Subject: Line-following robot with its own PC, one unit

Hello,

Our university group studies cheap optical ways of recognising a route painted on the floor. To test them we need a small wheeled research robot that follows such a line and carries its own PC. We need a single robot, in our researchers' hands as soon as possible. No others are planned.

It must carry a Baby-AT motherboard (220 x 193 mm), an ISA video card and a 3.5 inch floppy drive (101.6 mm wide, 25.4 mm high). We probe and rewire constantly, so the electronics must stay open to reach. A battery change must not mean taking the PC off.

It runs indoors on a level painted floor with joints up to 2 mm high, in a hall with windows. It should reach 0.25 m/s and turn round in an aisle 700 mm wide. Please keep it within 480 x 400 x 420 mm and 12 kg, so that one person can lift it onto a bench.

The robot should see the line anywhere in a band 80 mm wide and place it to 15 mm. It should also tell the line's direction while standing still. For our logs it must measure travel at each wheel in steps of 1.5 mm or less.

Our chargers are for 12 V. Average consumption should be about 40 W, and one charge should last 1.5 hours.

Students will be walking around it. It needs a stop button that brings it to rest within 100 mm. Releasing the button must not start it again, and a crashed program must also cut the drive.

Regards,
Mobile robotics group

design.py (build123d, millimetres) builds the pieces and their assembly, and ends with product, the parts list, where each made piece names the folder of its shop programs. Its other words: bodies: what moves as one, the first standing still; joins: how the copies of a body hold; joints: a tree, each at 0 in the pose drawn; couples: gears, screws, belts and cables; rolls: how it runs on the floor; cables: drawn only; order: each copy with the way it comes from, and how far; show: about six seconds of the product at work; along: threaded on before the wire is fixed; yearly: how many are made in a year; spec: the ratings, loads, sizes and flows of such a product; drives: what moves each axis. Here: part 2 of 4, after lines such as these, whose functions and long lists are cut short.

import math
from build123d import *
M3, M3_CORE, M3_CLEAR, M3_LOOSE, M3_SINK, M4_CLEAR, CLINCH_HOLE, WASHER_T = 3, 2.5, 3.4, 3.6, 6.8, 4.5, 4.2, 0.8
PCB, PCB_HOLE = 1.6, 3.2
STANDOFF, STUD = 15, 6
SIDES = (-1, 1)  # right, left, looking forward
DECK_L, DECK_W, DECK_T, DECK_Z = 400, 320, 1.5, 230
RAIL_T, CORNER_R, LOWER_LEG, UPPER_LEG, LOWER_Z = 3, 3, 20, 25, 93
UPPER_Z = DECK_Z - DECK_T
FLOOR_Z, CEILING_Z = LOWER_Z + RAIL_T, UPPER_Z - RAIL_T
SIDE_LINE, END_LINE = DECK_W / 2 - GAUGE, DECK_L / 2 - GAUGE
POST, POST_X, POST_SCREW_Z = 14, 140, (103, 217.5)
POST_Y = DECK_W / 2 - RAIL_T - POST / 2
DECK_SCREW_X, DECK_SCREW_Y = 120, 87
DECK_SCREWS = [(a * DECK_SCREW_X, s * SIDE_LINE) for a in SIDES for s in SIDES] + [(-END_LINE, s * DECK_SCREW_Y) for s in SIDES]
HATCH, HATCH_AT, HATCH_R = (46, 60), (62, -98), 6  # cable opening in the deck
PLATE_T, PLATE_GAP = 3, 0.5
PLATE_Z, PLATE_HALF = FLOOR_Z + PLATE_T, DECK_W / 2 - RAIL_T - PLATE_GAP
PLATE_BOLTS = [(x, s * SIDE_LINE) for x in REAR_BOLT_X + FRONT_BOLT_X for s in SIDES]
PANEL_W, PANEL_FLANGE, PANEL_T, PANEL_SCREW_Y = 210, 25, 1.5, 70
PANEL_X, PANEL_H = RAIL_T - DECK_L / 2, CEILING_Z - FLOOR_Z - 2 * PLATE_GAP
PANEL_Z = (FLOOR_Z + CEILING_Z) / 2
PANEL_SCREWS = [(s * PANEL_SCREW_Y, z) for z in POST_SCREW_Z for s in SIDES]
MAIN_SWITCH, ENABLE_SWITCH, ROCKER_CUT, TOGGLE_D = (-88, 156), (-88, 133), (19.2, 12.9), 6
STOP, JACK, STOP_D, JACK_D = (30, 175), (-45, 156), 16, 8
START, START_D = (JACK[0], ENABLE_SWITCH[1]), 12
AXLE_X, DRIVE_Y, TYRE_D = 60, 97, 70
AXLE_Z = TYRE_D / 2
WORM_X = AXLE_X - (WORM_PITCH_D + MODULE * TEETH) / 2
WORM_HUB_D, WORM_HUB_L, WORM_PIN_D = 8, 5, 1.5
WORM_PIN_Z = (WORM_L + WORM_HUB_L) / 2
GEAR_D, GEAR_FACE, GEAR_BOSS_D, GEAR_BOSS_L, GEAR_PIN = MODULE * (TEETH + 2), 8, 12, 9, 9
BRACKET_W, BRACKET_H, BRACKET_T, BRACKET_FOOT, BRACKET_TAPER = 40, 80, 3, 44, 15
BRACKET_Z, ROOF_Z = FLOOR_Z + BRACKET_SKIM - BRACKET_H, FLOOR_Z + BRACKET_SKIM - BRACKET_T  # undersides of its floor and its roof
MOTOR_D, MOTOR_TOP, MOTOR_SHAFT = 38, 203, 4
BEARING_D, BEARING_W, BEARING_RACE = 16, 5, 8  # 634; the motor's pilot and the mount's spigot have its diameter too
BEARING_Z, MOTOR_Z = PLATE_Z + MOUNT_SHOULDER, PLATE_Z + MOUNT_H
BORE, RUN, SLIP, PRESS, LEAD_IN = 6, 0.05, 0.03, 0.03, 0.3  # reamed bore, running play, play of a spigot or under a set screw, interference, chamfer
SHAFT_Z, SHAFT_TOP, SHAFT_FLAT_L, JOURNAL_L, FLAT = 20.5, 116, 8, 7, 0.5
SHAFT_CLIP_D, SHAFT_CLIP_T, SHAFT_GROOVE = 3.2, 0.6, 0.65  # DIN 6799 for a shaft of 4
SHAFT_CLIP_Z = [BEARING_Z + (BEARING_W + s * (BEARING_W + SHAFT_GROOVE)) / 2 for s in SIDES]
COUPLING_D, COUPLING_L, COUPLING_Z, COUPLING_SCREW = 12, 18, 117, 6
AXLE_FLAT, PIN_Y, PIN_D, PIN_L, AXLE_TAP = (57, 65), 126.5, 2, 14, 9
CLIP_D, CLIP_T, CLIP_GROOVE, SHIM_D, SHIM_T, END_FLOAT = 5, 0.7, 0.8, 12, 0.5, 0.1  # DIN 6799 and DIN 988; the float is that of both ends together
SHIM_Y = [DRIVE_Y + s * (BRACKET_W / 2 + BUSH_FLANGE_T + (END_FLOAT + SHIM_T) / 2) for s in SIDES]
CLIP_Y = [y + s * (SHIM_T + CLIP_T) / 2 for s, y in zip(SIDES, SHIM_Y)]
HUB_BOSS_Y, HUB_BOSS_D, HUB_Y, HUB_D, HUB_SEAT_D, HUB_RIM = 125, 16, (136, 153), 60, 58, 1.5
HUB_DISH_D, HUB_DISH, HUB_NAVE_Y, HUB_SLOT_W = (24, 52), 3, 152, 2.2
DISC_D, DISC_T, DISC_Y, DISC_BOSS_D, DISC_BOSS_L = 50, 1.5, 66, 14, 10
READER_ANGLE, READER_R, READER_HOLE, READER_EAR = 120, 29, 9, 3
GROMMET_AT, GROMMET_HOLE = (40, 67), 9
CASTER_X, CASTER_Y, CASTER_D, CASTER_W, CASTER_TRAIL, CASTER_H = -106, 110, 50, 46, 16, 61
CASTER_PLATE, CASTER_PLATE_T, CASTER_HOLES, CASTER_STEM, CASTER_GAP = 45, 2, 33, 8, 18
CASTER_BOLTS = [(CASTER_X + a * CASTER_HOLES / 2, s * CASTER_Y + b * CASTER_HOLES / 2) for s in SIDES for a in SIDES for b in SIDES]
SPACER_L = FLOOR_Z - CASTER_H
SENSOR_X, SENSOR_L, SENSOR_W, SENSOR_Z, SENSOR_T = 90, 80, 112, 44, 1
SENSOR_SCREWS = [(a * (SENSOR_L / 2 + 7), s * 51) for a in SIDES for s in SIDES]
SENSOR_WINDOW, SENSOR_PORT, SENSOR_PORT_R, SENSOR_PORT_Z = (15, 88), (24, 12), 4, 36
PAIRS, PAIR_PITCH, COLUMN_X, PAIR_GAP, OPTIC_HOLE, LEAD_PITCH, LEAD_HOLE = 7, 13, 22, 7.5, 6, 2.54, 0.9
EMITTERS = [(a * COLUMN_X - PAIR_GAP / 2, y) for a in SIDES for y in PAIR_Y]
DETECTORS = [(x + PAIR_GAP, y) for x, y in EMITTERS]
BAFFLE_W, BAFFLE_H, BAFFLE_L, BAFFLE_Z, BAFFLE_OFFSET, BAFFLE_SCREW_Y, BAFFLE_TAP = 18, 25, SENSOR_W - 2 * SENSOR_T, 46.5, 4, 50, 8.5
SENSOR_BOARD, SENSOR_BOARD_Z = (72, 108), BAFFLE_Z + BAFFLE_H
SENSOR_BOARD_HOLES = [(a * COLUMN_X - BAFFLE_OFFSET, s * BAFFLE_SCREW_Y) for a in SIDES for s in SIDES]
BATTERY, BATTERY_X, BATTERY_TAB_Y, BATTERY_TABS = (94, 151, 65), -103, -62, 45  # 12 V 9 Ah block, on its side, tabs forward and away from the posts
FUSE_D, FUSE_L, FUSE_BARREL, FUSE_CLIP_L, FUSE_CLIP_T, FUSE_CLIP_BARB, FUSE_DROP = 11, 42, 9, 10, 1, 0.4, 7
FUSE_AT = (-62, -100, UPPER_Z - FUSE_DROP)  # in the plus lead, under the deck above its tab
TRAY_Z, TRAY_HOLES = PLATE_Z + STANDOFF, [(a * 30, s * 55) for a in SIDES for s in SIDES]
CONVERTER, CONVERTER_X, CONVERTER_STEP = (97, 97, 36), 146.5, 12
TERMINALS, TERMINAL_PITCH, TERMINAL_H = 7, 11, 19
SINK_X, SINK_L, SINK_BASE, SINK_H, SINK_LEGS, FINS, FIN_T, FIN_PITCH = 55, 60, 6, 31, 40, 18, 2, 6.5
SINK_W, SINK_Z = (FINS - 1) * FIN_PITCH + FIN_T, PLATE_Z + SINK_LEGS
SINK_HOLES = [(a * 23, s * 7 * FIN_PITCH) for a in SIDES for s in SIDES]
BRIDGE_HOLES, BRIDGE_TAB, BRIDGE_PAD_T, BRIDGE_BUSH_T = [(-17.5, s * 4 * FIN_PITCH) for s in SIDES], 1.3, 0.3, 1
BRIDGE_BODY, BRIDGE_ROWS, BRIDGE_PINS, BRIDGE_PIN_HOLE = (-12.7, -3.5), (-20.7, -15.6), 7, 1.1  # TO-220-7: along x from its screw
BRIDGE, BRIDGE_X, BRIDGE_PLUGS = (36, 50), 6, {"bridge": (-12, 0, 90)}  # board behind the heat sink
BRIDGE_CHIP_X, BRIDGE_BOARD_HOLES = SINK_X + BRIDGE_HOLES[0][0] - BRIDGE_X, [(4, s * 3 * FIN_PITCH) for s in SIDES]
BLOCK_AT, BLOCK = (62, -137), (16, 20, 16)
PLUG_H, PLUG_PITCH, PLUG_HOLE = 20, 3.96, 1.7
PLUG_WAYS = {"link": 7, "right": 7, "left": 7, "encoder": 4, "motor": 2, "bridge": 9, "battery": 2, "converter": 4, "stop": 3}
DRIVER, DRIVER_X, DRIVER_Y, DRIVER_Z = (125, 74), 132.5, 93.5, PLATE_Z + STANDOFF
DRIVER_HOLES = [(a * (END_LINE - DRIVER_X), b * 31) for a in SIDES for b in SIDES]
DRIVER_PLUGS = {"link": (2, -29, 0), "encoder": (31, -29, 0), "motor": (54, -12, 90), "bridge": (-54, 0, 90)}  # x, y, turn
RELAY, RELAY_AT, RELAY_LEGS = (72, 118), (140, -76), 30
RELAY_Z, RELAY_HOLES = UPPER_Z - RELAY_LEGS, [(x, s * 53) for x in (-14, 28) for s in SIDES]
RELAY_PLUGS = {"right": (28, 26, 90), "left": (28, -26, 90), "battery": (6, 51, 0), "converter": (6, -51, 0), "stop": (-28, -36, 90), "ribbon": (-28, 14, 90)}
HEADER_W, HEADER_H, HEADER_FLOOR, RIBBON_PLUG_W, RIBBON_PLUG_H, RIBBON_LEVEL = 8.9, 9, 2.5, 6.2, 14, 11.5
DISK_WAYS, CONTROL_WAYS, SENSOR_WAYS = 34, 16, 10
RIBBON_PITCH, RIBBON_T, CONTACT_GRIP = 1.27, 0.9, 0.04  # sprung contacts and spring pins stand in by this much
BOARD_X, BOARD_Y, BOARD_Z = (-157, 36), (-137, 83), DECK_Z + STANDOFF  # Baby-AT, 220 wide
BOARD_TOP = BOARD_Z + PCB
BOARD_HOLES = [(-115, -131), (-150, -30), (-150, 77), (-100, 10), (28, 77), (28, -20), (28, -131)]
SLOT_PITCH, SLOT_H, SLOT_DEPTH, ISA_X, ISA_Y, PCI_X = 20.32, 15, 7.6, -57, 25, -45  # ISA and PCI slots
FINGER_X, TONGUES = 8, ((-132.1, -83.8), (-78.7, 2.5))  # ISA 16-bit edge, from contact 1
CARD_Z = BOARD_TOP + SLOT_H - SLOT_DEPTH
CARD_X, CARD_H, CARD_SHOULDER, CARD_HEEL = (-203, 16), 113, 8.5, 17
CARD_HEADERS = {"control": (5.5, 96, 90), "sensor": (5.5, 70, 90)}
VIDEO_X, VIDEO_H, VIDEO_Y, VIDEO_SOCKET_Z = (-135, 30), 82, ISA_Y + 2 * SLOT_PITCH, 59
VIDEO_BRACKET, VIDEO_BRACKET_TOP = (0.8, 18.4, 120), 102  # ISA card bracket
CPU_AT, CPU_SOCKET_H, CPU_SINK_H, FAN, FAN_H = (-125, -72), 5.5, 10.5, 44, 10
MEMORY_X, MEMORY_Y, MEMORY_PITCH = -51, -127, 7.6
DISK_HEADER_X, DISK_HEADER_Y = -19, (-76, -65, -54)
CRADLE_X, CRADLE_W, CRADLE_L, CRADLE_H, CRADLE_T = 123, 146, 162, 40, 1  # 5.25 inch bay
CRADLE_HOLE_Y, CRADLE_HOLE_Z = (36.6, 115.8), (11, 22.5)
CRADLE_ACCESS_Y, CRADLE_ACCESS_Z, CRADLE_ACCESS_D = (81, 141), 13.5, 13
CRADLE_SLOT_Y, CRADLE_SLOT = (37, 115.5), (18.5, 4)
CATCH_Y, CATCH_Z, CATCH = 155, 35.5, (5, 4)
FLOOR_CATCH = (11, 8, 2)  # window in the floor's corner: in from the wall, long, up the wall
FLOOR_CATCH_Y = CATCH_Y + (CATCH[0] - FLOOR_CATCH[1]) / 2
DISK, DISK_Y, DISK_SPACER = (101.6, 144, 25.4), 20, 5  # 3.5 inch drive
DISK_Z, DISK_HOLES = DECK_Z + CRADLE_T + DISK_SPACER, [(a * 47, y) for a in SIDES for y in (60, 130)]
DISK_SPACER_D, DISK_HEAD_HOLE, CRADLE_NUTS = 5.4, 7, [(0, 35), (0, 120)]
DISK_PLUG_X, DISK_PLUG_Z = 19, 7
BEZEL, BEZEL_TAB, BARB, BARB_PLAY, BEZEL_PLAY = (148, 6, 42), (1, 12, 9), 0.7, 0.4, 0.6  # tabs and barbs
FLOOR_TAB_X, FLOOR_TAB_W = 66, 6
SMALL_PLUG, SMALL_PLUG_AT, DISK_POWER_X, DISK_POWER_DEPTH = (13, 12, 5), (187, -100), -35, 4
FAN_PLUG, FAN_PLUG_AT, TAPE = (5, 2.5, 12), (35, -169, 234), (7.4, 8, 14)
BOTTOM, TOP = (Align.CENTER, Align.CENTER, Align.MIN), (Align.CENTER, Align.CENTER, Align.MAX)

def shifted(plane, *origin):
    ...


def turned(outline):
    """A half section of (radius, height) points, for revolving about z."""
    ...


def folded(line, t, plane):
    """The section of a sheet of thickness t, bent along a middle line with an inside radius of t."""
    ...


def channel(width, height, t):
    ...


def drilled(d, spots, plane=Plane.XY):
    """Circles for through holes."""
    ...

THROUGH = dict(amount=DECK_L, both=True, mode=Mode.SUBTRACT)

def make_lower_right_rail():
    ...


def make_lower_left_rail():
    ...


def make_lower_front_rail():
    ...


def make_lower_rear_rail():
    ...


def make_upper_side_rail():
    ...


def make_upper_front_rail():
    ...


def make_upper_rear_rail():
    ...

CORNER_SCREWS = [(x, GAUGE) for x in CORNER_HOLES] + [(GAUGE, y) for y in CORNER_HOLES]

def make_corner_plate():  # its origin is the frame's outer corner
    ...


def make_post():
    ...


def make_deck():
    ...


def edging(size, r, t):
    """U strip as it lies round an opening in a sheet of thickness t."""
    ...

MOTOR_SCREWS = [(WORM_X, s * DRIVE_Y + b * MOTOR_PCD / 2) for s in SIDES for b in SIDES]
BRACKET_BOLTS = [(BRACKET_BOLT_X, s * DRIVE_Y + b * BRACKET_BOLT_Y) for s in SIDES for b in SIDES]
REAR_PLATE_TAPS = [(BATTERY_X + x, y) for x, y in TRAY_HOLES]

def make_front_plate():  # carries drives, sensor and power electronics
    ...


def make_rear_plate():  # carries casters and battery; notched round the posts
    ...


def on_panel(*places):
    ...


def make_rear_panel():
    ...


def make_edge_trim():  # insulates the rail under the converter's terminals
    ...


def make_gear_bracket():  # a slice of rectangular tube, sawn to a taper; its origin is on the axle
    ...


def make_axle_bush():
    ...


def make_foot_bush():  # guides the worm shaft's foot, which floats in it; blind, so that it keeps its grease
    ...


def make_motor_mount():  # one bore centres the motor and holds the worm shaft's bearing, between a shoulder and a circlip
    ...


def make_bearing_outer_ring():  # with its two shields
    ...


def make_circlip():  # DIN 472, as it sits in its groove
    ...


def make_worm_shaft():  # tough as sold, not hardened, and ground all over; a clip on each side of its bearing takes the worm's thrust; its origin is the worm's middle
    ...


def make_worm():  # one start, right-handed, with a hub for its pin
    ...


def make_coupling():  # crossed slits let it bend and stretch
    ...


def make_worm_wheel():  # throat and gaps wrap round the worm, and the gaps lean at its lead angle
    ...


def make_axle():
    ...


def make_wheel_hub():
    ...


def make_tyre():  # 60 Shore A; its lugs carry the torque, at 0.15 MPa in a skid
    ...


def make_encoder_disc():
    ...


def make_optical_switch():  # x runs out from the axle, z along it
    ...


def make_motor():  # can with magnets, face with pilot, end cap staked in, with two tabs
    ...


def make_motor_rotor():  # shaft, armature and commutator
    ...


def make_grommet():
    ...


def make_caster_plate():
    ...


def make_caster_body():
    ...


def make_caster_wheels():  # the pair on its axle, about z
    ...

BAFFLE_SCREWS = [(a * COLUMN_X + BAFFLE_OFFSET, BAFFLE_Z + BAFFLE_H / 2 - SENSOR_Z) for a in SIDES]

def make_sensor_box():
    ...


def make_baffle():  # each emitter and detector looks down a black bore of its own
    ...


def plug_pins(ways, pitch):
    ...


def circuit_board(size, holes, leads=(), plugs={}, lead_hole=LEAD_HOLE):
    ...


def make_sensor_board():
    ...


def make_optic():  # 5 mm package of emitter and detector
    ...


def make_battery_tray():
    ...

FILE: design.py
def make_terminal_strip():
    with BuildPart() as part:
        Box(CONVERTER_STEP - 2, TERMINALS * TERMINAL_PITCH + 2, TERMINAL_H + 2, align=BOTTOM)
        with Locations((1, 0, TERMINAL_H - 4)):
            with GridLocations(0, TERMINAL_PITCH, 1, TERMINALS):
                Box(CONVERTER_STEP - 2, TERMINAL_PITCH - 2, 6, align=BOTTOM, mode=Mode.SUBTRACT)
                Cylinder(3, 2, align=BOTTOM)
    return part.part


def comb(width, base, height, fins, fin):
    """The section of a heat sink."""
    pitch, points = (width - fin) / (fins - 1), [(width / 2, 0), (-width / 2, 0)]
    for y in (k * pitch - width / 2 for k in range(fins)):
        points += [(y, base), (y, height), (y + fin, height), (y + fin, base)]
    return points[:2] + points[3:-1]


def make_heat_sink():
    with BuildPart() as part:
        with BuildSketch(Plane.YZ):
            Polygon(*comb(SINK_W, SINK_BASE, SINK_H, FINS, FIN_T), align=None)
        extrude(amount=SINK_L / 2, both=True)
        extrude(drilled(M3, SINK_HOLES + BRIDGE_HOLES), **THROUGH)
    return part.part


BRIDGE_LEADS = [(BRIDGE_ROWS[k % 2], pin.X) for k, pin in enumerate(plug_pins(BRIDGE_PINS, LEAD_PITCH / 2))]


def make_bridge_chip():  # its tab lies under the heat sink, and its leads rise into the board behind, up to their shoulders
    (rear, front), lead, low = BRIDGE_BODY, 0.5, -3
    with BuildPart() as part:
        for end, t in ((2.8, BRIDGE_TAB), (front, 4.4)):
            with Locations(((rear + end) / 2, 0)):
                Box(end - rear, 10, t, align=TOP)
        for x, y in BRIDGE_LEADS:
            with Locations((x, y, low)):
                Box(rear - x, lead, lead, align=(Align.MIN, Align.CENTER, Align.MIN))
                Box(lead, 3 * lead, BRIDGE_PAD_T - low, align=BOTTOM)
                Box(lead, lead, 6, align=BOTTOM)
        Hole(1.9)
    return part.part


def make_bridge_pad():  # the tab stands on the shunt, so it is insulated from the sink
    with BuildPart() as part:
        with Locations((-3.4, 0)):
            Box(18, 13, BRIDGE_PAD_T, align=TOP)
        Hole(PCB_HOLE / 2)
    return part.part


def make_bridge_bush():
    bore, neck, r = 1.55, 1.85, 3
    with BuildPart() as part:
        revolve(turned([(bore, -BRIDGE_BUSH_T), (r, -BRIDGE_BUSH_T), (r, 0), (neck, 0), (neck, BRIDGE_TAB - 0.1), (bore, BRIDGE_TAB - 0.1)]), Axis.Z)
    return part.part


def make_bridge_board():
    return circuit_board(BRIDGE, BRIDGE_BOARD_HOLES, [(BRIDGE_CHIP_X + x, y) for x, y in BRIDGE_LEADS], BRIDGE_PLUGS, BRIDGE_PIN_HOLE)


def make_fuse_holder():  # two halves with a bayonet
    r, barrel, half = FUSE_D / 2, FUSE_BARREL / 2, FUSE_L / 2
    with BuildPart() as part:
        revolve(turned([(0, -half), (2.5, -half), (barrel, 5 - half), (barrel, 0), (r, 0), (r, 8), (barrel, 8), (barrel, half - 5), (2.5, half), (0, half)]), Axis.Z)
    return part.part


def make_fuse_clip():  # in the holder's coordinates; it grips one half, so that the other twists off
    bore = (FUSE_BARREL - CONTACT_GRIP) / 2
    with BuildPart() as part:
        with BuildSketch(Plane.XY.offset(-3)):
            Circle(bore + FUSE_CLIP_T)
            with Locations((FUSE_DROP, 0)):
                Rectangle(FUSE_DROP - bore, 16, align=(Align.MAX, Align.CENTER))
            Circle(bore, mode=Mode.SUBTRACT)
            Rectangle(FUSE_D, FUSE_BARREL - 2 * FUSE_CLIP_BARB, align=(Align.MAX, Align.CENTER), mode=Mode.SUBTRACT)
        extrude(amount=-FUSE_CLIP_L)
    return part.part


def make_terminal_block():
    length, width, height = BLOCK
    with BuildPart() as part:
        Box(length, width, 6, align=BOTTOM)
        with GridLocations(0, width - 6.5, 1, 2):
            Box(length, 6.5, height - 5, align=BOTTOM)
        with GridLocations(length / 2, width - 6.5, 2, 2):
            Cylinder(2.8, height, align=BOTTOM)
        Hole(M3_CLEAR / 2)
    return part.part


def make_driver_board():
    return circuit_board(DRIVER, DRIVER_HOLES, plugs=DRIVER_PLUGS)


def make_relay_board():
    return circuit_board(RELAY, RELAY_HOLES, plugs=RELAY_PLUGS)


def wire_plug(ways, pitch=PLUG_PITCH):
    # a locking header and its keyed crimp housing, which pulls off it, as one body
    with BuildPart() as part:
        Box(ways * pitch, 9, 3.2, align=BOTTOM)
        Box(ways * pitch, 6.5, PLUG_H, align=BOTTOM)
        with Locations((0, 3.7)):
            Box((ways - 0.5) * pitch, 1.6, 12, align=BOTTOM)
        with Locations((0, -3.25, 7)):
            with GridLocations(pitch, 0, ways, 1):
                Box(pitch / 3, 1, 10, align=BOTTOM, mode=Mode.SUBTRACT)
    return part.part


def header_length(ways):
    return ways * RIBBON_PITCH + 7.6


def ribbon_header(ways):
    with BuildPart() as part:
        Box(header_length(ways), HEADER_W, HEADER_H, align=BOTTOM)
        with Locations((0, 0, HEADER_FLOOR)):
            Box(header_length(ways) - 2.6, RIBBON_PLUG_W - CONTACT_GRIP, HEADER_H, align=BOTTOM, mode=Mode.SUBTRACT)
    return part.part


def ribbon_plug(ways):
    with BuildPart() as part:
        with Locations((0, 0, HEADER_FLOOR)):
            Box(header_length(ways) - 2.6, RIBBON_PLUG_W, RIBBON_PLUG_H - HEADER_FLOOR, align=BOTTOM)
        chamfer(part.edges().group_by(Axis.Z)[0], 0.5)
    return part.part


def ribbon_frames(rows, steps):
    """Middle, heading and direction across along rows of (middle, direction across); both ends run straight."""
    at, across = [Vector(p) for p, _ in rows], [Vector(a).normalized() for _, a in rows]
    legs = [b - a for a, b in zip(at, at[1:])]
    heading = [legs[0].normalized(), *[(a.normalized() + b.normalized()).normalized() for a, b in zip(legs, legs[1:])], legs[-1].normalized()]
    heading[1], heading[-2] = heading[0], heading[-1]
    for k, leg in enumerate(legs):
        curve = Edge.make_bezier(at[k], at[k] + heading[k] * leg.length / 3, at[k + 1] - heading[k + 1] * leg.length / 3, at[k + 1])
        for u in (i / steps for i in range(steps + (k == len(legs) - 1))):
            yield curve @ u, curve % u, (across[k] * (1 - u) + across[k + 1] * u).normalized()


def ribbon(ways, rows):
    sections = []
    for middle, heading, across in ribbon_frames(rows, 4):
        side, up = across * ways * RIBBON_PITCH / 2, heading.cross(across).normalized() * RIBBON_T / 2
        sections.append(Wire.make_polygon([middle + side * a + up * b for a, b in ((-1, -1), (1, -1), (1, 1), (-1, 1))]))
    with BuildPart() as part:
        add(Solid.make_loft(sections))
    return part.part


X, Y, Z = (1, 0, 0), (0, 1, 0), (0, 0, 1)
CARD_FACE = ISA_Y - PCB / 2


def from_card(header, across):
    x, z, _ = CARD_HEADERS[header]
    return [((FINGER_X + x + RIBBON_PLUG_W / 2 + run, CARD_FACE - RIBBON_LEVEL, CARD_Z + z), across) for run in (0, 5)]


def into_plug(x, y, z):
    return [((x - RIBBON_PLUG_W / 2 - run, y, z), (0, -1, 0)) for run in (7, 0)]


CONTROL_ROWS = [*from_card("control", Z), ((40, 4, 347), (0.1, -0.2, 1)), ((54, -19, 326), (0.1, -0.6, 0.8)), ((61, -44, 302), (0.3, -0.7, 0.6)), ((66, -76, 276), (0.75, -0.4, 0.5)),
                ((70, -100, 252), X), ((70, -107, 230), X), ((72, -103, 210), (0.85, -0.5, 0)), ((79, -95, 194), (0.35, -0.95, 0)), ((90, -90, 186), (0, -1, 0)),
                *into_plug(RELAY_AT[0] + RELAY_PLUGS["ribbon"][0], RELAY_AT[1] - RELAY_PLUGS["ribbon"][1], RELAY_Z - PCB - RIBBON_LEVEL)]
SENSOR_ROWS = [*from_card("sensor", Z), ((33, 6, 321), (0.1, -0.2, 1)), ((41, -14, 308), (0.4, -0.5, 0.8)), ((44, -48, 284), (0.9, -0.3, 0.3)), ((47, -90, 263), X), ((50, -112, 243), X),
               ((50, -119, 222), X), ((44, -128, 190), (0.8, 0, -0.5)), ((20, -132, 163), (0.6, 0, -0.8)), ((-2, -132, 139), (0.85, 0, -0.5)), ((-11, -127, 110), X), ((-12, -114, 86), X),
               ((-12, -80, 80), X), ((-8, -30, 80), (0.95, -0.3, 0)), ((14, -4, 80), (0.4, -0.9, 0)), ((48, 0, SENSOR_Z + SENSOR_PORT_Z), (0, -1, 0)), ((66, 0, 82), (0, -1, 0)),
               *into_plug(SENSOR_X, 0, SENSOR_BOARD_Z + PCB + RIBBON_LEVEL)]


def make_control_ribbon():  # interface card to relay board
    return ribbon(CONTROL_WAYS - 2, CONTROL_ROWS)


def make_sensor_ribbon():  # interface card to track sensor
    return ribbon(SENSOR_WAYS - 2, SENSOR_ROWS)


DISK_PLUG = (CRADLE_X + DISK_PLUG_X, DISK_Y, DISK_Z + DISK_PLUG_Z)
SPARE_PLUG = Pos(142, -2, 271) * Rot(0, -22, 0)


def make_disk_ribbon():  # motherboard to floppy drive, in a loose loop
    start, (x, y, z) = (DISK_HEADER_X, DISK_HEADER_Y[0], BOARD_TOP + RIBBON_PLUG_H), DISK_PLUG
    return ribbon(DISK_WAYS, [(start, X), ((*start[:2], 267), X), ((-8, -62, 286), (1, -0.1, 0)), ((6, -62, 301), (0.95, -0.3, 0)), ((4, -88, 296), (0.9, -0.4, -0.1)), ((-4, -120, 287), (0.78, -0.56, -0.25)),
                       ((-7, -134, 290), (0.72, -0.62, -0.3)), ((3, -135, 297), (0.68, -0.64, -0.36)), ((28, -125, 302), (0.55, -0.68, -0.49)), ((55, -122, 312), (0.62, -0.52, -0.58)),
                       ((71, -102, 299), (0.52, -0.7, -0.48)), ((87, -82, 296), (0.5, -0.76, -0.4)), ((96, -84, 285), (0.2, -0.88, -0.42)), ((101, -93, 271), (-0.25, -0.84, -0.48)),
                       ((128, -82, 269), (-0.57, -0.7, -0.4)), ((139, -66, 254), (-0.85, -0.45, -0.25)), ((x, -44, 240), (-1, -0.1, 0)), ((x, y - RIBBON_PLUG_H - 12, z), (-1, 0, 0)), ((x, y - RIBBON_PLUG_H, z), (-1, 0, 0))])


def make_ribbon_tail():  # on from the drive's plug to the spare one
    (x, y, z), end, tilt = DISK_PLUG, SPARE_PLUG.position, Plane(SPARE_PLUG)
    foot = Vector(x, y - RIBBON_LEVEL, z + RIBBON_PLUG_W / 2)
    return ribbon(DISK_WAYS, [(foot, X), (foot + Vector(0, 0, 2), X), (end - tilt.z_dir * 3, tilt.x_dir), (end, tilt.x_dir)])


def make_spare_plug():  # card-edge plug for a 5.25 inch drive
    with BuildPart() as part:
        Box(56, 10, 16, align=BOTTOM)
        with Locations((0, 0, 9)):
            Box(46, 1.8, 7, align=BOTTOM, mode=Mode.SUBTRACT)
    return part.part


def make_drive_power_plug():  # four contacts at 5.08, keyed by two chamfers; a mated pair as one body
    with BuildPart() as part:
        Box(28, 21, 7.5, align=BOTTOM)
        chamfer(part.edges().filter_by(Axis.X).group_by(Axis.Z)[-1], 1.8)
        with Locations((-11, 0)):
            Box(3, 24, 8, align=BOTTOM)
        extrude(drilled(2.4, [((k - 1.5) * 5.08, 3.75) for k in range(4)], Plane.YZ), amount=14, mode=Mode.SUBTRACT)
    return part.part


def block(length, width, height):
    with BuildPart() as part:
        Box(length, width, height, align=BOTTOM)
        chamfer(part.edges().group_by(Axis.Z)[-1], 0.5)
    return part.part


# ---------------------------------------------------------------- rear panel fittings: the panel's face is z = 0, the body lies below

ROCKER_TABS, TOGGLE_TABS = 7, 5


def make_rocker_switch():
    with BuildPart() as part:
        Box(21, 15, 2, align=BOTTOM)
        Box(19, 12.7, 11, align=TOP)
        with BuildSketch(Plane.XZ):
            Polygon((-8.3, 2), (8.3, 2), (8.3, 5), (-8.3, 3), align=None)
        extrude(amount=5, both=True)
        with BuildSketch(Plane.XZ):  # barbs behind the panel
            Polygon((-10.1, -PANEL_T), (-9.5, -6), (9.5, -6), (10.1, -PANEL_T), align=None)
        extrude(amount=3, both=True)
        with GridLocations(ROCKER_TABS, ROCKER_TABS, 2, 2):  # two poles
            Box(0.8, 4.8, 17, align=TOP)
    return part.part


def make_toggle_switch():
    with BuildPart() as part:
        revolve(turned([(0, -3), (TOGGLE_D / 2, -3), (TOGGLE_D / 2, 5), (1.3, 5), (1.6, 14), (0, 14.7)]), Axis.Z)
        with Locations((0, 0, -PANEL_T)):
            Box(13, 8, 10, align=TOP)
            with GridLocations(TOGGLE_TABS, 0, 2, 1):
                Box(0.8, 2, 15, align=TOP)
    return part.part


def panel_fitting(d, depth, head):
    """A threaded barrel with two tabs; head: its half section in front of the panel."""
    with BuildPart() as part:
        revolve(turned([(0, -depth), (d / 2, -depth), (d / 2, 0), *head]), Axis.Z)
        with GridLocations(d / 2, 0, 2, 1):
            Box(0.6, 2.8, depth + 5, align=TOP)
    return part.part


STOP_DEPTH, START_DEPTH, JACK_DEPTH = 22, 15, 10


def make_stop_button():
    return panel_fitting(STOP_D, STOP_DEPTH, [(9.5, 0), (9.5, 3), (6, 3), (6, 7), (12, 8), (12, 11), (8, 14), (0, 15)])


def make_start_button():  # its cap lies below its rim, so that a knock doesn't press it
    return panel_fitting(START_D, START_DEPTH, [(7, 0), (7, 2.5), (6.5, 3), (5, 3), (5, 2.5), (0, 2.5)])


def make_charging_socket():
    return panel_fitting(JACK_D, JACK_DEPTH, [(5, 0), (5, 2), (2.8, 2), (2.8, -7), (1, -7), (1, 0), (0, 0)])


# ---------------------------------------------------------------- PC


def make_motherboard():
    with BuildPart() as part:
        with Locations((sum(BOARD_X) / 2, sum(BOARD_Y) / 2)):
            Box(BOARD_X[1] - BOARD_X[0], BOARD_Y[1] - BOARD_Y[0], PCB, align=BOTTOM)
        extrude(drilled(4, BOARD_HOLES), **THROUGH)
    return part.part


def slot(length, width, height, depth, grooves):
    with BuildPart() as part:
        Box(length, width, height, align=BOTTOM)
        for start, end in grooves:
            with Locations(((start + end) / 2, 0, height)):
                Box(end - start, PCB - CONTACT_GRIP, depth, align=TOP, mode=Mode.SUBTRACT)
    return part.part


def make_isa_slot():
    return slot(141, 9.5, SLOT_H, SLOT_DEPTH, [(FINGER_X - ISA_X + a - 0.1, FINGER_X - ISA_X + b + 0.1) for a, b in TONGUES])


def make_pci_slot():
    return slot(85, 9, SLOT_H, SLOT_DEPTH, [(-40.5, -25), (-23, 40.5)])


def make_memory_socket():  # 72-pin SIMM, with a latch post at each end
    with BuildPart() as part:
        Box(116, MEMORY_PITCH - 0.6, 6, align=BOTTOM)
        with GridLocations(112, 0, 2, 1):
            Box(4, 5, 18, align=BOTTOM)
        with Locations((0, 0, 2)):
            Box(108, 1.3, 18, align=BOTTOM, mode=Mode.SUBTRACT)
    return part.part


def make_memory_module():
    with BuildPart() as part:
        Box(108, 1.3, 24, align=BOTTOM)
        with Locations((0, 1.9, 6)):
            with GridLocations(12, 0, 8, 1):
                Box(8.5, 2.5, 16, align=BOTTOM)
        extrude(drilled(3.2, [(s * 50.6, 10.2) for s in SIDES], Plane.XZ), **THROUGH)
    return part.part


def make_processor_socket():  # Socket 7 with its lever
    with BuildPart() as part:
        Box(60, 56, CPU_SOCKET_H, align=BOTTOM)
        with Locations((0, -29, 3)):
            Box(56, 2, 2, align=BOTTOM)
    return part.part


def finned(size, height, fins):
    with BuildPart() as part:
        with BuildSketch(Plane.YZ):
            Polygon(*comb(size, 2, height, fins, 1.5), align=None)
        extrude(amount=size / 2, both=True)
    return part.part


def make_fan_frame():
    with BuildPart() as part:
        with BuildSketch():
            RectangleRounded(FAN, FAN, 4)
            Circle(FAN / 2 - 1.5, mode=Mode.SUBTRACT)
            with GridLocations(FAN - 8, FAN - 8, 2, 2):
                Circle(1.6, mode=Mode.SUBTRACT)
        extrude(amount=FAN_H)
        with BuildSketch(Plane.XY.offset(FAN_H)):
            Circle(13)
            Rectangle(FAN - 1, 2.5)
            Rectangle(2.5, FAN - 1)
        extrude(amount=-1.5)
        with Locations((0, 0, FAN_H)):
            Cylinder(1.5, FAN_H - 2, align=TOP)
    return part.part


def make_fan_rotor():
    with BuildPart() as part:
        Cylinder(12, 7.4)
        with PolarLocations(15.5, 7):
            Box(8.5, 9, 0.8, rotation=(35, 0, 0))
        Cylinder(FAN / 2 - 2.2, 7.4, mode=Mode.INTERSECT)
        with Locations((0, 0, 3.7)):
            Hole(1.53, 6.5)
    return part.part


def make_keyboard_socket():  # 5-pin DIN
    face = shifted(Plane.YZ, 8, 0, 13)
    with BuildPart() as part:
        Box(16, 21, 24, align=BOTTOM)
        with BuildSketch(face):
            Circle(7)
            Circle(5.8, mode=Mode.SUBTRACT)
            with PolarLocations(3.5, 5, 180, 225):
                Circle(0.7)
        extrude(amount=-9, mode=Mode.SUBTRACT)
    return part.part


def make_chipset():  # flat package, with a skirt of leads along each side
    with BuildPart() as part:
        add(block(26, 26, 3))
        for turn in (0, 90):
            Box(30, 23, 1.2, rotation=(0, 0, turn), align=BOTTOM)
    return part.part


def make_port_header():  # two rows of bare pins
    with BuildPart() as part:
        Box(2 * LEAD_PITCH, 8 * LEAD_PITCH, LEAD_PITCH, align=BOTTOM)
        with GridLocations(LEAD_PITCH, LEAD_PITCH, 2, 8):
            Box(0.64, 0.64, 9, align=BOTTOM)
    return part.part


def make_choke():  # ring core on edge, on a foot
    with BuildPart() as part:
        Box(4, 10, 1.5, align=BOTTOM)
        with Locations(Pos(0, 0, 6.5) * Rot(0, 90, 0)):
            Torus(4, 1.8)
    return part.part


def make_capacitor():
    with BuildPart() as part:
        Cylinder(4, 12, align=BOTTOM)
        fillet(part.edges().sort_by(Axis.Z)[-1], 0.8)
    return part.part


def isa_outline(rear, front, height, heel):
    """A card from its component side: contact 1 is at x = 0, the contacts' edge at y = 0."""
    points = [(rear, height), (rear, heel), (TONGUES[0][0], heel)]
    for start, end in TONGUES:
        points += [(start, CARD_SHOULDER), (start, 0), (end, 0), (end, CARD_SHOULDER)]
    return points[:3] + points[4:] + [(front, CARD_SHOULDER), (front, height)]


def make_interface_card():
    with BuildPart() as part:
        with BuildSketch():
            Polygon(*isa_outline(*CARD_X, CARD_H, CARD_HEEL), align=None)
        extrude(amount=PCB)
    return part.part


def make_video_card():
    with BuildPart() as part:
        with BuildSketch():
            Polygon(*isa_outline(*VIDEO_X, VIDEO_H, CARD_HEEL), align=None)
        extrude(amount=PCB)
        with Locations((-40, 48, PCB)):
            Box(28, 28, 3, align=BOTTOM)
        with Locations((-100, 50, PCB)):
            with GridLocations(0, 14, 1, 4):
                Box(26, 10, 3, align=BOTTOM)
    return part.part


VIDEO_SOCKET = shifted(Plane.YZ, VIDEO_X[1], VIDEO_SOCKET_Z, 8)


def make_video_bracket():  # in the card's coordinates
    (t, width, length), top = VIDEO_BRACKET, VIDEO_BRACKET_TOP
    with BuildPart() as part:
        with BuildSketch(Plane.YZ.offset(VIDEO_X[1])):
            Polygon((top - length, 4), (top - length + 7, 4), (top - length + 11, 0), (top - 10, 0), (top - 6, 3), (top, 3), (top, width + 3), (top - 6, width + 3), (top - 10, width),
                    (top - length + 11, width), (top - length + 7, width - 4), (top - length, width - 4), align=None)
        extrude(amount=t, dir=X)
        with Locations((VIDEO_X[1], top, 3)):
            Box(11, t, width, align=(Align.MIN, Align.MAX, Align.MIN))
        with BuildSketch(VIDEO_SOCKET.offset(t)) as shell:  # the D socket's shell and jack posts
            Trapezoid(19, 10.5, 80)
            fillet(shell.vertices(), 2.5)
            with GridLocations(25, 0, 2, 1):
                RegularPolygon(2.6, 6)
                Circle(1.3, mode=Mode.SUBTRACT)
            add(video_insert(), mode=Mode.SUBTRACT)
        extrude(amount=5.5)
        with BuildSketch(VIDEO_SOCKET):
            add(video_insert())
        extrude(amount=t, mode=Mode.SUBTRACT)
        extrude(drilled(3, [(s * 18, -2) for s in SIDES], VIDEO_SOCKET.offset(t)), amount=0.6)  # rivet heads
    return part.part


def video_insert():
    with BuildSketch() as outline:
        Trapezoid(16.4, 8, 80)
        fillet(outline.vertices(), 1.8)
    return outline.sketch


def make_video_socket():  # DE-15
    with BuildPart() as part:
        with Locations((VIDEO_X[1] - 6, VIDEO_SOCKET_Z, PCB)):
            Box(12, 31, 12.5, align=BOTTOM)
        with BuildSketch(VIDEO_SOCKET):
            add(video_insert())
        extrude(amount=6)
        with BuildSketch(VIDEO_SOCKET.offset(6)):
            with GridLocations(2.3, 2, 5, 3):
                Circle(0.5)
        extrude(amount=-4, mode=Mode.SUBTRACT)
    return part.part


CRADLE_RELIEFS, CRADLE_RELIEF_D = [(DECK_SCREW_X - CRADLE_X, SIDE_LINE)], 14  # round the deck's screw


def make_drive_cradle():
    with BuildPart() as part:
        extrude(folded(channel(CRADLE_W, CRADLE_H, CRADLE_T), CRADLE_T, Plane.XZ), amount=CRADLE_L, dir=Y)
        extrude(drilled(M3_CLEAR, [(y, z) for y in CRADLE_HOLE_Y for z in CRADLE_HOLE_Z], Plane.YZ), **THROUGH)
        extrude(drilled(CRADLE_ACCESS_D, [(y, CRADLE_ACCESS_Z) for y in CRADLE_ACCESS_Y], Plane.YZ), **THROUGH)
        with BuildSketch(Plane.YZ):
            with Locations((CATCH_Y, CATCH_Z)):
                Rectangle(*CATCH)
        extrude(**THROUGH)
        with Locations(*[(s * CRADLE_W / 2, y) for s in SIDES for y in CRADLE_SLOT_Y]):
            Box(2 * CRADLE_SLOT[1], CRADLE_SLOT[0], CRADLE_SLOT[1], align=BOTTOM, mode=Mode.SUBTRACT)
        with Locations(*[(s * CRADLE_W / 2, FLOOR_CATCH_Y) for s in SIDES]):
            Box(2 * FLOOR_CATCH[0], *FLOOR_CATCH[1:], align=BOTTOM, mode=Mode.SUBTRACT)
        extrude(drilled(DISK_SPACER_D, DISK_HOLES), **THROUGH)
        extrude(drilled(CLINCH_HOLE, CRADLE_NUTS), **THROUGH)
        extrude(drilled(CRADLE_RELIEF_D, CRADLE_RELIEFS), **THROUGH)
    return part.part


def make_bezel():  # in the cradle's coordinates; snaps into its windows at all four corners; sintered for a single robot, where a stock one is moulded
    depth, (tab_t, tab_l, tab_h) = BEZEL[1], BEZEL_TAB
    wall, floor, edge = CRADLE_W / 2 - CRADLE_T - 0.1, CRADLE_T + 0.1, CATCH_Y + CATCH[0] / 2 - BARB_PLAY
    with BuildPart() as part:
        with Locations((0, CRADLE_L + depth / 2)):
            Box(*BEZEL, align=BOTTOM)
        fillet(part.edges().filter_by(Axis.Y), 1.5)
        with Locations((0, CRADLE_L, DISK_Z - DECK_Z + DISK[2] / 2)):
            Box(DISK[0] + 2 * BEZEL_PLAY, 2 * depth, DISK[2] + 2 * BEZEL_PLAY, mode=Mode.SUBTRACT)
        for s in SIDES:
            with Locations(*[(s * (wall - tab_t / 2), CRADLE_L - tab_l / 2, z) for z in (CRADLE_T + 1.2, CRADLE_H - tab_h)]):
                Box(*BEZEL_TAB, align=BOTTOM)
            with BuildSketch(Plane.XY.offset(CATCH_Z)):
                Polygon((s * wall, edge), (s * (wall + 0.1 + BARB), edge), (s * (wall + 0.1 + BARB), edge - 1), (s * wall, edge - CATCH[0] + 1), align=None)
            extrude(amount=CATCH[1] / 2 - BEZEL_PLAY, both=True)
            with BuildSketch(Plane.YZ.offset(s * FLOOR_TAB_X)):  # barbed tab on the cradle's floor
                Polygon((CRADLE_L, floor + tab_t), (CRADLE_L - tab_l, floor + tab_t), (CRADLE_L - tab_l, floor), (edge - CATCH[0] + 1, floor), (edge - 1, CRADLE_T - BARB), (edge, CRADLE_T - BARB),
                        (edge, floor), (CRADLE_L, floor), align=None)
            extrude(amount=FLOOR_TAB_W / 2, both=True)
    return part.part


def make_floppy_drive():  # in the cradle's coordinates, from its own underside
    width, length, height = DISK
    with BuildPart() as part:
        with Locations((0, DISK_Y + length / 2)):
            Box(*DISK, align=BOTTOM)
        with Locations((0, DISK_Y, 13)):  # open behind the cover, round the head's stepper
            Box(width - 3, 44, height, align=BOTTOM, mode=Mode.SUBTRACT)
        with Locations((26, DISK_Y + 18, height - 1)):
            Box(46, 9, 1, align=BOTTOM)
        with Locations((0, 118, height)):
            Box(width - 8, 12, 0.8, align=BOTTOM)
        extrude(drilled(15, [(-17, height - 7.5)], Plane.XZ.offset(6 - DISK_Y)), amount=-28)
        with Locations((DISK_POWER_X, DISK_Y, DISK_PLUG_Z)):  # power socket
            Box(SMALL_PLUG[1] - CONTACT_GRIP, 2 * DISK_POWER_DEPTH, SMALL_PLUG[2], mode=Mode.SUBTRACT)
        extrude(drilled(M3, DISK_HOLES), amount=6, mode=Mode.SUBTRACT)
    return part.part


def make_floppy_face():
    width, _, height = DISK
    with BuildPart() as part:
        Box(width, 4, height, align=(Align.CENTER, Align.MIN, Align.MIN))
        with Locations((0, 4, 16)):
            Box(92, 4, 4, mode=Mode.SUBTRACT)
        with Locations((-30, 4, 7)):
            Box(13, 6, 5)
    return part.part

# ---------------------------------------------------------------- fasteners


def pan_screw(d, length):  # ISO 7045
    r, h = {3: (2.8, 2.4), 4: (4, 3.1)}[d]
    with BuildPart() as part:
        revolve(turned([(0, -length), (d / 2, -length), (d / 2, 0), (r, 0), (r, 0.45 * h), (0.6 * r, h), (0, h)]), Axis.Z)
        with Locations((0, 0, h), Pos(0, 0, h) * Rot(0, 0, 90)):
            Box(d, 0.7, h / 2, align=TOP, mode=Mode.SUBTRACT)
    return part.part


def socket_screw(length, head, top, key):  # M3
    with BuildPart() as part:
        revolve(turned([(0, -length), (M3 / 2, -length), *head, (0, top)]), Axis.Z)
        with BuildSketch(Plane.XY.offset(top)):
            RegularPolygon(key / 2, 6, major_radius=False)
        extrude(amount=-1.2, mode=Mode.SUBTRACT)
    return part.part


def cap_screw(length):  # ISO 4762
    return socket_screw(length, [(M3 / 2, 0), (2.75, 0), (2.75, 3)], 3, 2.5)


def countersunk_screw(length):  # ISO 10642
    return socket_screw(length, [(M3 / 2, -1.86), (3.36, 0)], 0, 2)


def set_screw(length):  # ISO 4026
    return socket_screw(length, [(M3 / 2, 0)], 0, 1.5)


def nut(d, locking=False):  # ISO 4032, ISO 10511 with its nylon ring, and the thin nuts of the panel's fittings
    flats, height = {3: (5.5, 2.4), 4: (7, 3.2), TOGGLE_D: (8, 2), JACK_D: (11, 2), START_D: (14, 2), STOP_D: (19, 3)}[d]
    with BuildPart() as part:
        with BuildSketch():
            RegularPolygon(flats / 2, 6, major_radius=False)
            Circle(d / 2, mode=Mode.SUBTRACT)
        extrude(amount=height)
        if locking:
            collar, top = {3: (2.6, 4), 4: (3.3, 5)}[d]
            revolve(turned([(d / 2, height), (collar, height), (collar, top - 0.5), (collar - 0.5, top), (d / 2, top)]), Axis.Z)
    return part.part


def ring(bore, outside, height):
    with BuildPart() as part:
        Cylinder(outside / 2, height, align=BOTTOM)
        Hole(bore / 2)
    return part.part


def make_clinch_nut():
    with BuildPart() as part:
        revolve(turned([(M3 / 2, -0.9), (CLINCH_HOLE / 2, -0.9), (CLINCH_HOLE / 2, 0), (3.15, 0), (3.15, 1.5), (M3 / 2, 1.5)]), Axis.Z)
    return part.part


def e_clip(groove, outside, t):  # DIN 6799
    with BuildPart() as part:
        with BuildSketch():
            Circle(outside / 2)
            Circle(groove / 2, mode=Mode.SUBTRACT)
            Rectangle(outside, 0.82 * groove, align=(Align.MIN, Align.CENTER), mode=Mode.SUBTRACT)
        extrude(amount=t)
    return part.part


def spring_pin(d, length):  # ISO 8752, as it sits in its hole
    with BuildPart() as part:
        Cylinder((d + CONTACT_GRIP) / 2, length, align=BOTTOM)
        Hole(0.3 * d)
        Box(d, 0.2, length, align=(Align.MIN, Align.CENTER, Align.MIN), mode=Mode.SUBTRACT)
    return part.part


STANDOFF_SIZES = {3: (5.5, 8), 4: (7, 10)}  # across flats, depth of thread


def standoff(length, stud=True, d=M3):  # hexagonal; tapped at the top, a stud or a second tapped hole below
    flats, depth = STANDOFF_SIZES[d]
    with BuildPart() as part:
        with BuildSketch():
            RegularPolygon(flats / 2, 6, major_radius=False)
        extrude(amount=length)
        with Locations((0, 0, length)):
            Cylinder(d / 2, depth, align=TOP, mode=Mode.SUBTRACT)
        if stud:
            Cylinder(d / 2, STUD, align=TOP)
        else:
            Cylinder(d / 2, depth, align=BOTTOM, mode=Mode.SUBTRACT)
    return part.part


# ---------------------------------------------------------------- places

FLIP = Rot(180, 0, 0)
CORNERS = [(-1, -1, 0), (1, -1, 90), (1, 1, 180), (-1, 1, 270)]
LOWER_CORNERS = [Pos(a * DECK_L / 2, b * DECK_W / 2, LOWER_Z) * Rot(0, 0, turn) for a, b, turn in CORNERS]
UPPER_CORNERS = [Pos(a * DECK_L / 2, b * DECK_W / 2, UPPER_Z) * Rot(0, 0, turn + 90) * FLIP for a, b, turn in CORNERS]
AXLES = [Pos(AXLE_X, 0, AXLE_Z) * Rot(-90 * s, 0, 0) for s in SIDES]  # z points outward
GEARS = [Pos(AXLE_X, s * DRIVE_Y, AXLE_Z) * Rot(90, 0, 0) for s in SIDES]
READERS = [axle * Rot(0, 0, -s * READER_ANGLE) for s, axle in zip(SIDES, AXLES)]
MOTORS = [Pos(WORM_X, s * DRIVE_Y, MOTOR_Z) for s in SIDES]
WORMS = [Pos(WORM_X, s * DRIVE_Y) * Rot(0, 0, 180) for s in SIDES]  # flats and key holes face aft
CASTERS = [Pos(CASTER_X, s * CASTER_Y) for s in SIDES]
DRIVERS = [Pos(DRIVER_X, s * DRIVER_Y, DRIVER_Z) for s in SIDES]
BRIDGES = [Pos(BRIDGE_X, y, SINK_Z) for _, y in BRIDGE_HOLES]
BRIDGE_TABS = [Pos(SINK_X + x, y, SINK_Z - BRIDGE_PAD_T) for x, y in BRIDGE_HOLES]
FUSE_PLACE = Pos(*FUSE_AT) * Rot(0, -90, 0) * Pos(0, 0, FUSE_L / 2)
RELAY_PLACE = Pos(*RELAY_AT, RELAY_Z) * FLIP  # parts downward
TERMINAL_PLACE = Pos(CONVERTER_X + (CONVERTER[0] - CONVERTER_STEP) / 2 - 1, 0, PLATE_Z + 2)
SENSOR_PLACE = Pos(SENSOR_X, 0, SENSOR_BOARD_Z)
PANEL_PLACE = Plane((PANEL_X, 0, PANEL_Z), x_dir=Y, z_dir=X).location
CARD_PLACE, VIDEO_PLACE = [Pos(FINGER_X, y + PCB / 2, CARD_Z) * Rot(90, 0, 0) for y in (ISA_Y, VIDEO_Y)]
CRADLE_PLACE, DISK_PLACE = Pos(CRADLE_X, 0, DECK_Z), Pos(CRADLE_X, 0, DISK_Z)
SMALL_PLUGS = [Pos(*SMALL_PLUG_AT, DECK_Z), DISK_PLACE * Pos(DISK_POWER_X, DISK_Y + DISK_POWER_DEPTH - SMALL_PLUG[0] / 2, DISK_PLUG_Z - SMALL_PLUG[2] / 2) * Rot(0, 0, 90)]
RADIAL = Rot(0, 90, 0)  # a set screw that points to -x


def on_board(place, x, y, turn):
    return place * Pos(x, y, PCB) * Rot(0, 0, turn)


def fitting(y, z, turn=0):
    return Pos(PANEL_X, y, z) * Rot(0, -90, 0) * Rot(0, 0, turn)


CONTROL_ENDS = [on_board(CARD_PLACE, *CARD_HEADERS["control"]), on_board(RELAY_PLACE, *RELAY_PLUGS["ribbon"])]
SENSOR_ENDS = [on_board(CARD_PLACE, *CARD_HEADERS["sensor"]), on_board(SENSOR_PLACE, 0, 0, 90)]
DISK_ENDS = [Pos(DISK_HEADER_X, DISK_HEADER_Y[0], BOARD_TOP), Pos(*DISK_PLUG) * Rot(90, 0, 0)]

# Ways of the looms that carry a wrap of tape
BATTERY_WAY = [(90, -138, 110), (115, -138, 110), (138, -137, 112), (152, -137, 126), (153, -136, 143), (150, -132, 160)]
PC_WAY = [(184, 4, 146), (166, -8, 152), (150, -50, 152), (124, -92, 158), (92, -114, 172), (72, -119, 198), (66, -119, 228), (60, -129, 244),
          (46, -138, 254), (37, -138, 268), (26, -132, 278)]
DISK_WAY = [(192, 14, 142), (184, -6, 160), (178, -58, 161), (150, -82, 164), (108, -108, 167), (86, -116, 190), (77, -117, 212), (75, -117, 232),
            (66, -128, 240), (45, -139, 241), (45, -149, 239), (58, -156, 237), (74, -156, 235)]
LEFT_LINK_WAY = [(168, -36, 166), (167, -13, 178), (168, 20, 189), (162, 44, 184), (144, 60, 163)]
LEFT_MOTOR_WAY = [(186, 95, 143), (185, 95, 156), (183, 93, 169), (179, 82, 181), (170, 58, 178), (146, 52, 184), (116, 68, 198), (82, 86, 216), (60, 96, 221)]


def bisector(before, here, after):
    return ((Vector(here) - before).normalized() + (Vector(after) - here).normalized()).normalized()


TAPES = [Plane(way[k], z_dir=bisector(*way[k - 1:k + 2])).location * Pos(0, 0, -TAPE[2] / 2)
         for way, k in ((BATTERY_WAY, 1), (BATTERY_WAY, 4), (PC_WAY, 3), (DISK_WAY, 3), (LEFT_LINK_WAY, 2), (LEFT_LINK_WAY, 3), (LEFT_MOTOR_WAY, 1))]
FAN_PLUG_PLACE = Plane(FAN_PLUG_AT, x_dir=(0.8, 0, 0.6), z_dir=(0.6, -0.2, -0.8)).location

if __name__ == "__main__":
    side_rail, corner_plate, post, bracket, bush, foot_bush = make_upper_side_rail(), make_corner_plate(), make_post(), make_gear_bracket(), make_axle_bush(), make_foot_bush()
    worm_shaft, worm, coupling, worm_wheel, axle, hub, tyre = make_worm_shaft(), make_worm(), make_coupling(), make_worm_wheel(), make_axle(), make_wheel_hub(), make_tyre()
    disc, reader, motor, rotor, mount, grommet = make_encoder_disc(), make_optical_switch(), make_motor(), make_motor_rotor(), make_motor_mount(), make_grommet()
    inner_ring, outer_ring, circlip = ring(MOTOR_SHAFT, BEARING_RACE, BEARING_W), make_bearing_outer_ring(), make_circlip()
    clip, shaft_clip, pin, worm_pin = e_clip(CLIP_D, 11, CLIP_T), e_clip(SHAFT_CLIP_D, 7, SHAFT_CLIP_T), spring_pin(PIN_D, PIN_L), spring_pin(WORM_PIN_D, WORM_HUB_D)
    shim, gear_pin = ring(BORE + RUN, SHIM_D, SHIM_T), spring_pin(PIN_D, GEAR_BOSS_D)
    caster_plate, caster_body, caster_wheels, spacer = make_caster_plate(), make_caster_body(), make_caster_wheels(), standoff(SPACER_L, d=4)
    baffle, optic, bridge, bridge_board, driver = make_baffle(), make_optic(), make_bridge_chip(), make_bridge_board(), make_driver_board()
    bridge_pad, bridge_bush, clinch_nut, power_plug = make_bridge_pad(), make_bridge_bush(), make_clinch_nut(), make_drive_power_plug()
    isa_slot, pci_slot, memory_socket, memory, capacitor, chip = make_isa_slot(), make_pci_slot(), make_memory_socket(), make_memory_module(), make_capacitor(), make_chipset()
    pan = {length: pan_screw(3, length) for length in (5, 6, 8, 10, 12)}
    plate_bolt, caster_bolt, corner_screw, motor_screw = pan_screw(4, 12), pan_screw(4, 10), countersunk_screw(6), cap_screw(40)
    grub, nut3, nut4, plain3, plain4 = set_screw(4), nut(3, locking=True), nut(4, locking=True), nut(3), nut(4)
    washer3, disk_spacer = ring(3.2, 9, WASHER_T), ring(M3_LOOSE, DISK_SPACER_D, CRADLE_T + DISK_SPACER)
    pillar, tall_pillar, sink_leg, relay_leg = standoff(STANDOFF), standoff(STANDOFF + PLATE_T), standoff(SINK_LEGS), standoff(RELAY_LEGS, stud=False)
    plug = {ways: wire_plug(ways) for ways in set(PLUG_WAYS.values())}
    small_plug, tape = block(*SMALL_PLUG), ring(*TAPE)
    header, crimp = [{ways: make(ways) for ways in (SENSOR_WAYS, CONTROL_WAYS, DISK_WAYS)} for make in (ribbon_header, ribbon_plug)]
    assembly = Compound(children=[
        Pos(0, -DECK_W / 2, LOWER_Z) * make_lower_right_rail(),  # Lower right rail-1
        Pos(0, DECK_W / 2, LOWER_Z) * Rot(0, 0, 180) * make_lower_left_rail(),  # Lower left rail-1
        Pos(DECK_L / 2, 0, LOWER_Z) * Rot(0, 0, 90) * make_lower_front_rail(),  # Lower front rail-1
        Pos(-DECK_L / 2, 0, LOWER_Z) * Rot(0, 0, -90) * make_lower_rear_rail(),  # Lower rear rail-1
        *[Pos(0, s * DECK_W / 2, UPPER_Z) * Rot(0, 0, 90 - 90 * s) * FLIP * side_rail for s in SIDES],  # Upper side rail
        Pos(DECK_L / 2, 0, UPPER_Z) * Rot(0, 0, -90) * FLIP * make_upper_front_rail(),  # Upper front rail-1
        Pos(-DECK_L / 2, 0, UPPER_Z) * Rot(0, 0, 90) * FLIP * make_upper_rear_rail(),  # Upper rear rail-1
        *[corner * Pos(0, 0, RAIL_T) * corner_plate for corner in LOWER_CORNERS + UPPER_CORNERS],  # Corner plate
        *[corner * Pos(x, y) * FLIP * corner_screw for corner in LOWER_CORNERS + UPPER_CORNERS for x, y in CORNER_SCREWS],  # Corner screw
        *[Pos(a * POST_X, s * POST_Y, FLOOR_Z) * post for s in SIDES for a in SIDES],  # Post
        *[Pos(a * POST_X, s * DECK_W / 2, z) * Rot(-90 * s, 0, 0) * pan[12] for z in POST_SCREW_Z for s in SIDES for a in SIDES],  # Post screw
        Pos(0, 0, UPPER_Z) * make_deck(),  # Deck-1
        *[Pos(x, y, DECK_Z) * pan[5] for x, y in DECK_SCREWS],  # Deck screw
        Pos(*HATCH_AT, UPPER_Z) * edging(HATCH, HATCH_R, DECK_T),  # Hatch edging-1
        Pos(0, 0, FLOOR_Z) * make_front_plate(),  # Front plate-1
        Pos(0, 0, FLOOR_Z) * make_rear_plate(),  # Rear plate-1
        *[Pos(x, y, PLATE_Z) * plate_bolt for x, y in PLATE_BOLTS],  # Plate bolt
        *[Pos(x, y, LOWER_Z) * FLIP * nut4 for x, y in PLATE_BOLTS],  # Plate nut
        Pos(DECK_L / 2 - RAIL_T / 2, 0, LOWER_Z + LOWER_LEG) * Rot(0, 0, 90) * make_edge_trim(),  # Edge trim-1
        PANEL_PLACE * make_rear_panel(),  # Rear panel-1
        *[PANEL_PLACE * Pos(x, y, PANEL_T) * clinch_nut for x, y in on_panel(*PANEL_SCREWS)],  # Panel nut
        *[Pos(-DECK_L / 2, y, z) * Rot(0, -90, 0) * pan[8] for y, z in PANEL_SCREWS],  # Panel screw
        fitting(*MAIN_SWITCH) * make_rocker_switch(),  # Main switch-1
        fitting(*ENABLE_SWITCH) * make_toggle_switch(),  # Motor switch-1
        fitting(*STOP) * make_stop_button(),  # Stop button-1
        fitting(*START) * make_start_button(),  # Start button-1
        fitting(*JACK) * make_charging_socket(),  # Charging socket-1
        fitting(*ENABLE_SWITCH) * nut(TOGGLE_D),  # Switch nut-1
        fitting(*STOP) * Pos(0, 0, -PANEL_T) * FLIP * nut(STOP_D),  # Button nut-1
        fitting(*START) * Pos(0, 0, -PANEL_T) * FLIP * nut(START_D),  # Start nut-1
        fitting(*JACK) * Pos(0, 0, -PANEL_T) * FLIP * nut(JACK_D),  # Socket nut-1

        *[Pos(AXLE_X, s * DRIVE_Y, AXLE_Z) * bracket for s in SIDES],  # Gear bracket
        *[Pos(x, y, PLATE_Z) * pan[12] for x, y in BRACKET_BOLTS],  # Bracket bolt
        *[Pos(x, y, ROOF_Z) * FLIP * nut3 for x, y in BRACKET_BOLTS],  # Bracket nut
        *[Pos(AXLE_X, s * DRIVE_Y + b * BRACKET_W / 2, AXLE_Z) * Rot(-90 * b, 0, 0) * bush for s in SIDES for b in SIDES],  # Axle bush
        *[place * Pos(0, 0, BRACKET_Z + BRACKET_T) * foot_bush for place in WORMS],  # Foot bush
        *[place * Pos(0, 0, PLATE_Z) * mount for place in WORMS],  # Motor mount
        *[place * Pos(0, 0, BEARING_Z) * outer_ring for place in WORMS],  # Bearing outer ring
        *[place * Pos(0, 0, BEARING_Z) * inner_ring for place in WORMS],  # Bearing inner ring
        *[place * Pos(0, 0, BEARING_Z + BEARING_W) * circlip for place in WORMS],  # Bearing circlip
        *[place * motor for place in MOTORS],  # Motor
        *[place * Pos(0, 0, MOTOR_Z) * rotor for place in WORMS],  # Motor rotor
        *[Pos(x, y, ROOF_Z) * FLIP * motor_screw for x, y in MOTOR_SCREWS],  # Motor screw
        *[place * Pos(0, 0, COUPLING_Z) * coupling for place in WORMS],  # Coupling
        *[place * Pos(MOTOR_SHAFT / 2 - FLAT + 4, 0, COUPLING_Z + b * COUPLING_SCREW) * RADIAL * grub for place in WORMS for b in SIDES],  # Coupling screw
        *[place * Pos(0, 0, AXLE_Z) * worm_shaft for place in WORMS],  # Worm shaft
        *[place * Pos(0, 0, z - SHAFT_CLIP_T / 2) * shaft_clip for place in WORMS for z in SHAFT_CLIP_Z],  # Shaft clip
        *[place * Pos(0, 0, AXLE_Z) * worm for place in WORMS],  # Worm
        *[place * Pos(-WORM_HUB_D / 2, 0, AXLE_Z + WORM_PIN_Z) * RADIAL * worm_pin for place in WORMS],  # Worm pin
        *[place * worm_wheel for place in GEARS],  # Worm wheel
        *[place * Pos(-GEAR_BOSS_D / 2, 0, GEAR_PIN) * RADIAL * gear_pin for place in GEARS],  # Gear pin
        *[place * axle for place in AXLES],  # Axle
        *[place * Pos(0, 0, y - SHIM_T / 2) * shim for place in AXLES for y in SHIM_Y],  # Axle shim
        *[place * Pos(0, 0, y - CLIP_T / 2) * clip for place in AXLES for y in CLIP_Y],  # Axle clip
        *[place * Pos(-PIN_L / 2, 0, PIN_Y) * RADIAL * pin for place in AXLES],  # Drive pin
        *[place * hub for place in AXLES],  # Wheel hub
        *[place * Pos(0, 0, HUB_Y[0] + HUB_RIM) * tyre for place in AXLES],  # Tyre
        *[place * Pos(0, 0, HUB_NAVE_Y) * washer3 for place in AXLES],  # Hub washer
        *[place * Pos(0, 0, HUB_NAVE_Y + WASHER_T) * pan[8] for place in AXLES],  # Hub screw
        *[place * Pos(0, 0, DISC_Y) * disc for place in AXLES],  # Encoder disc
        *[place * Pos(BORE / 2 - FLAT + 4, 0, DISC_Y - DISC_BOSS_L / 2) * RADIAL * grub for place in AXLES],  # Disc screw
        *[place * reader for place in READERS],  # Optical switch
        *[place * Pos(READER_R, b * READER_HOLE, DRIVE_Y - BRACKET_W / 2 - READER_EAR) * FLIP * pan[10] for place in READERS for b in SIDES],  # Switch screw
        *[place * Pos(READER_R, b * READER_HOLE, DRIVE_Y - BRACKET_W / 2 + BRACKET_T) * plain3 for place in READERS for b in SIDES],  # Reader nut
        *[Pos(GROMMET_AT[0], s * GROMMET_AT[1], FLOOR_Z) * grommet for s in SIDES],  # Grommet

        *[place * caster_plate for place in CASTERS],  # Caster plate
        *[place * caster_body for place in CASTERS],  # Caster body
        *[place * Pos(-CASTER_TRAIL, 0, CASTER_D / 2) * Rot(90, 0, 0) * caster_wheels for place in CASTERS],  # Caster wheels
        *[Pos(x, y, CASTER_H) * spacer for x, y in CASTER_BOLTS],  # Caster spacer
        *[Pos(x, y, PLATE_Z) * caster_bolt for x, y in CASTER_BOLTS],  # Caster bolt
        *[Pos(x, y, CASTER_H - CASTER_PLATE_T) * FLIP * plain4 for x, y in CASTER_BOLTS],  # Caster nut

        Pos(SENSOR_X, 0, SENSOR_Z) * make_sensor_box(),  # Sensor box-1
        shifted(Plane.YZ, SENSOR_X - SENSOR_L / 2, 0, SENSOR_Z + SENSOR_PORT_Z).location * edging(SENSOR_PORT, SENSOR_PORT_R, SENSOR_T),  # Port edging-1
        *[Pos(SENSOR_X + x, y, FLOOR_Z - SENSOR_T) * FLIP * pan[5] for x, y in SENSOR_SCREWS],  # Box screw
        *[Pos(SENSOR_X + a * COLUMN_X, 0, BAFFLE_Z) * baffle for a in SIDES],  # Baffle
        *[Pos(SENSOR_X + x, s * SENSOR_W / 2, SENSOR_Z + z) * Rot(-90 * s, 0, 0) * pan[8] for s in SIDES for x, z in BAFFLE_SCREWS],  # Baffle screw
        SENSOR_PLACE * make_sensor_board(),  # Sensor board-1
        *[SENSOR_PLACE * Pos(x, y, PCB) * pan[8] for x, y in SENSOR_BOARD_HOLES],  # Sensor board screw
        *[SENSOR_PLACE * Pos(x, y) * Rot(0, 0, 90) * FLIP * optic for x, y in EMITTERS],  # Infrared emitter
        *[SENSOR_PLACE * Pos(x, y) * Rot(0, 0, 90) * FLIP * optic for x, y in DETECTORS],  # Infrared detector

        *[Pos(x, y, PLATE_Z) * pillar for x, y in REAR_PLATE_TAPS],  # Tray standoff
        Pos(BATTERY_X, 0, TRAY_Z) * make_battery_tray(),  # Battery tray-1
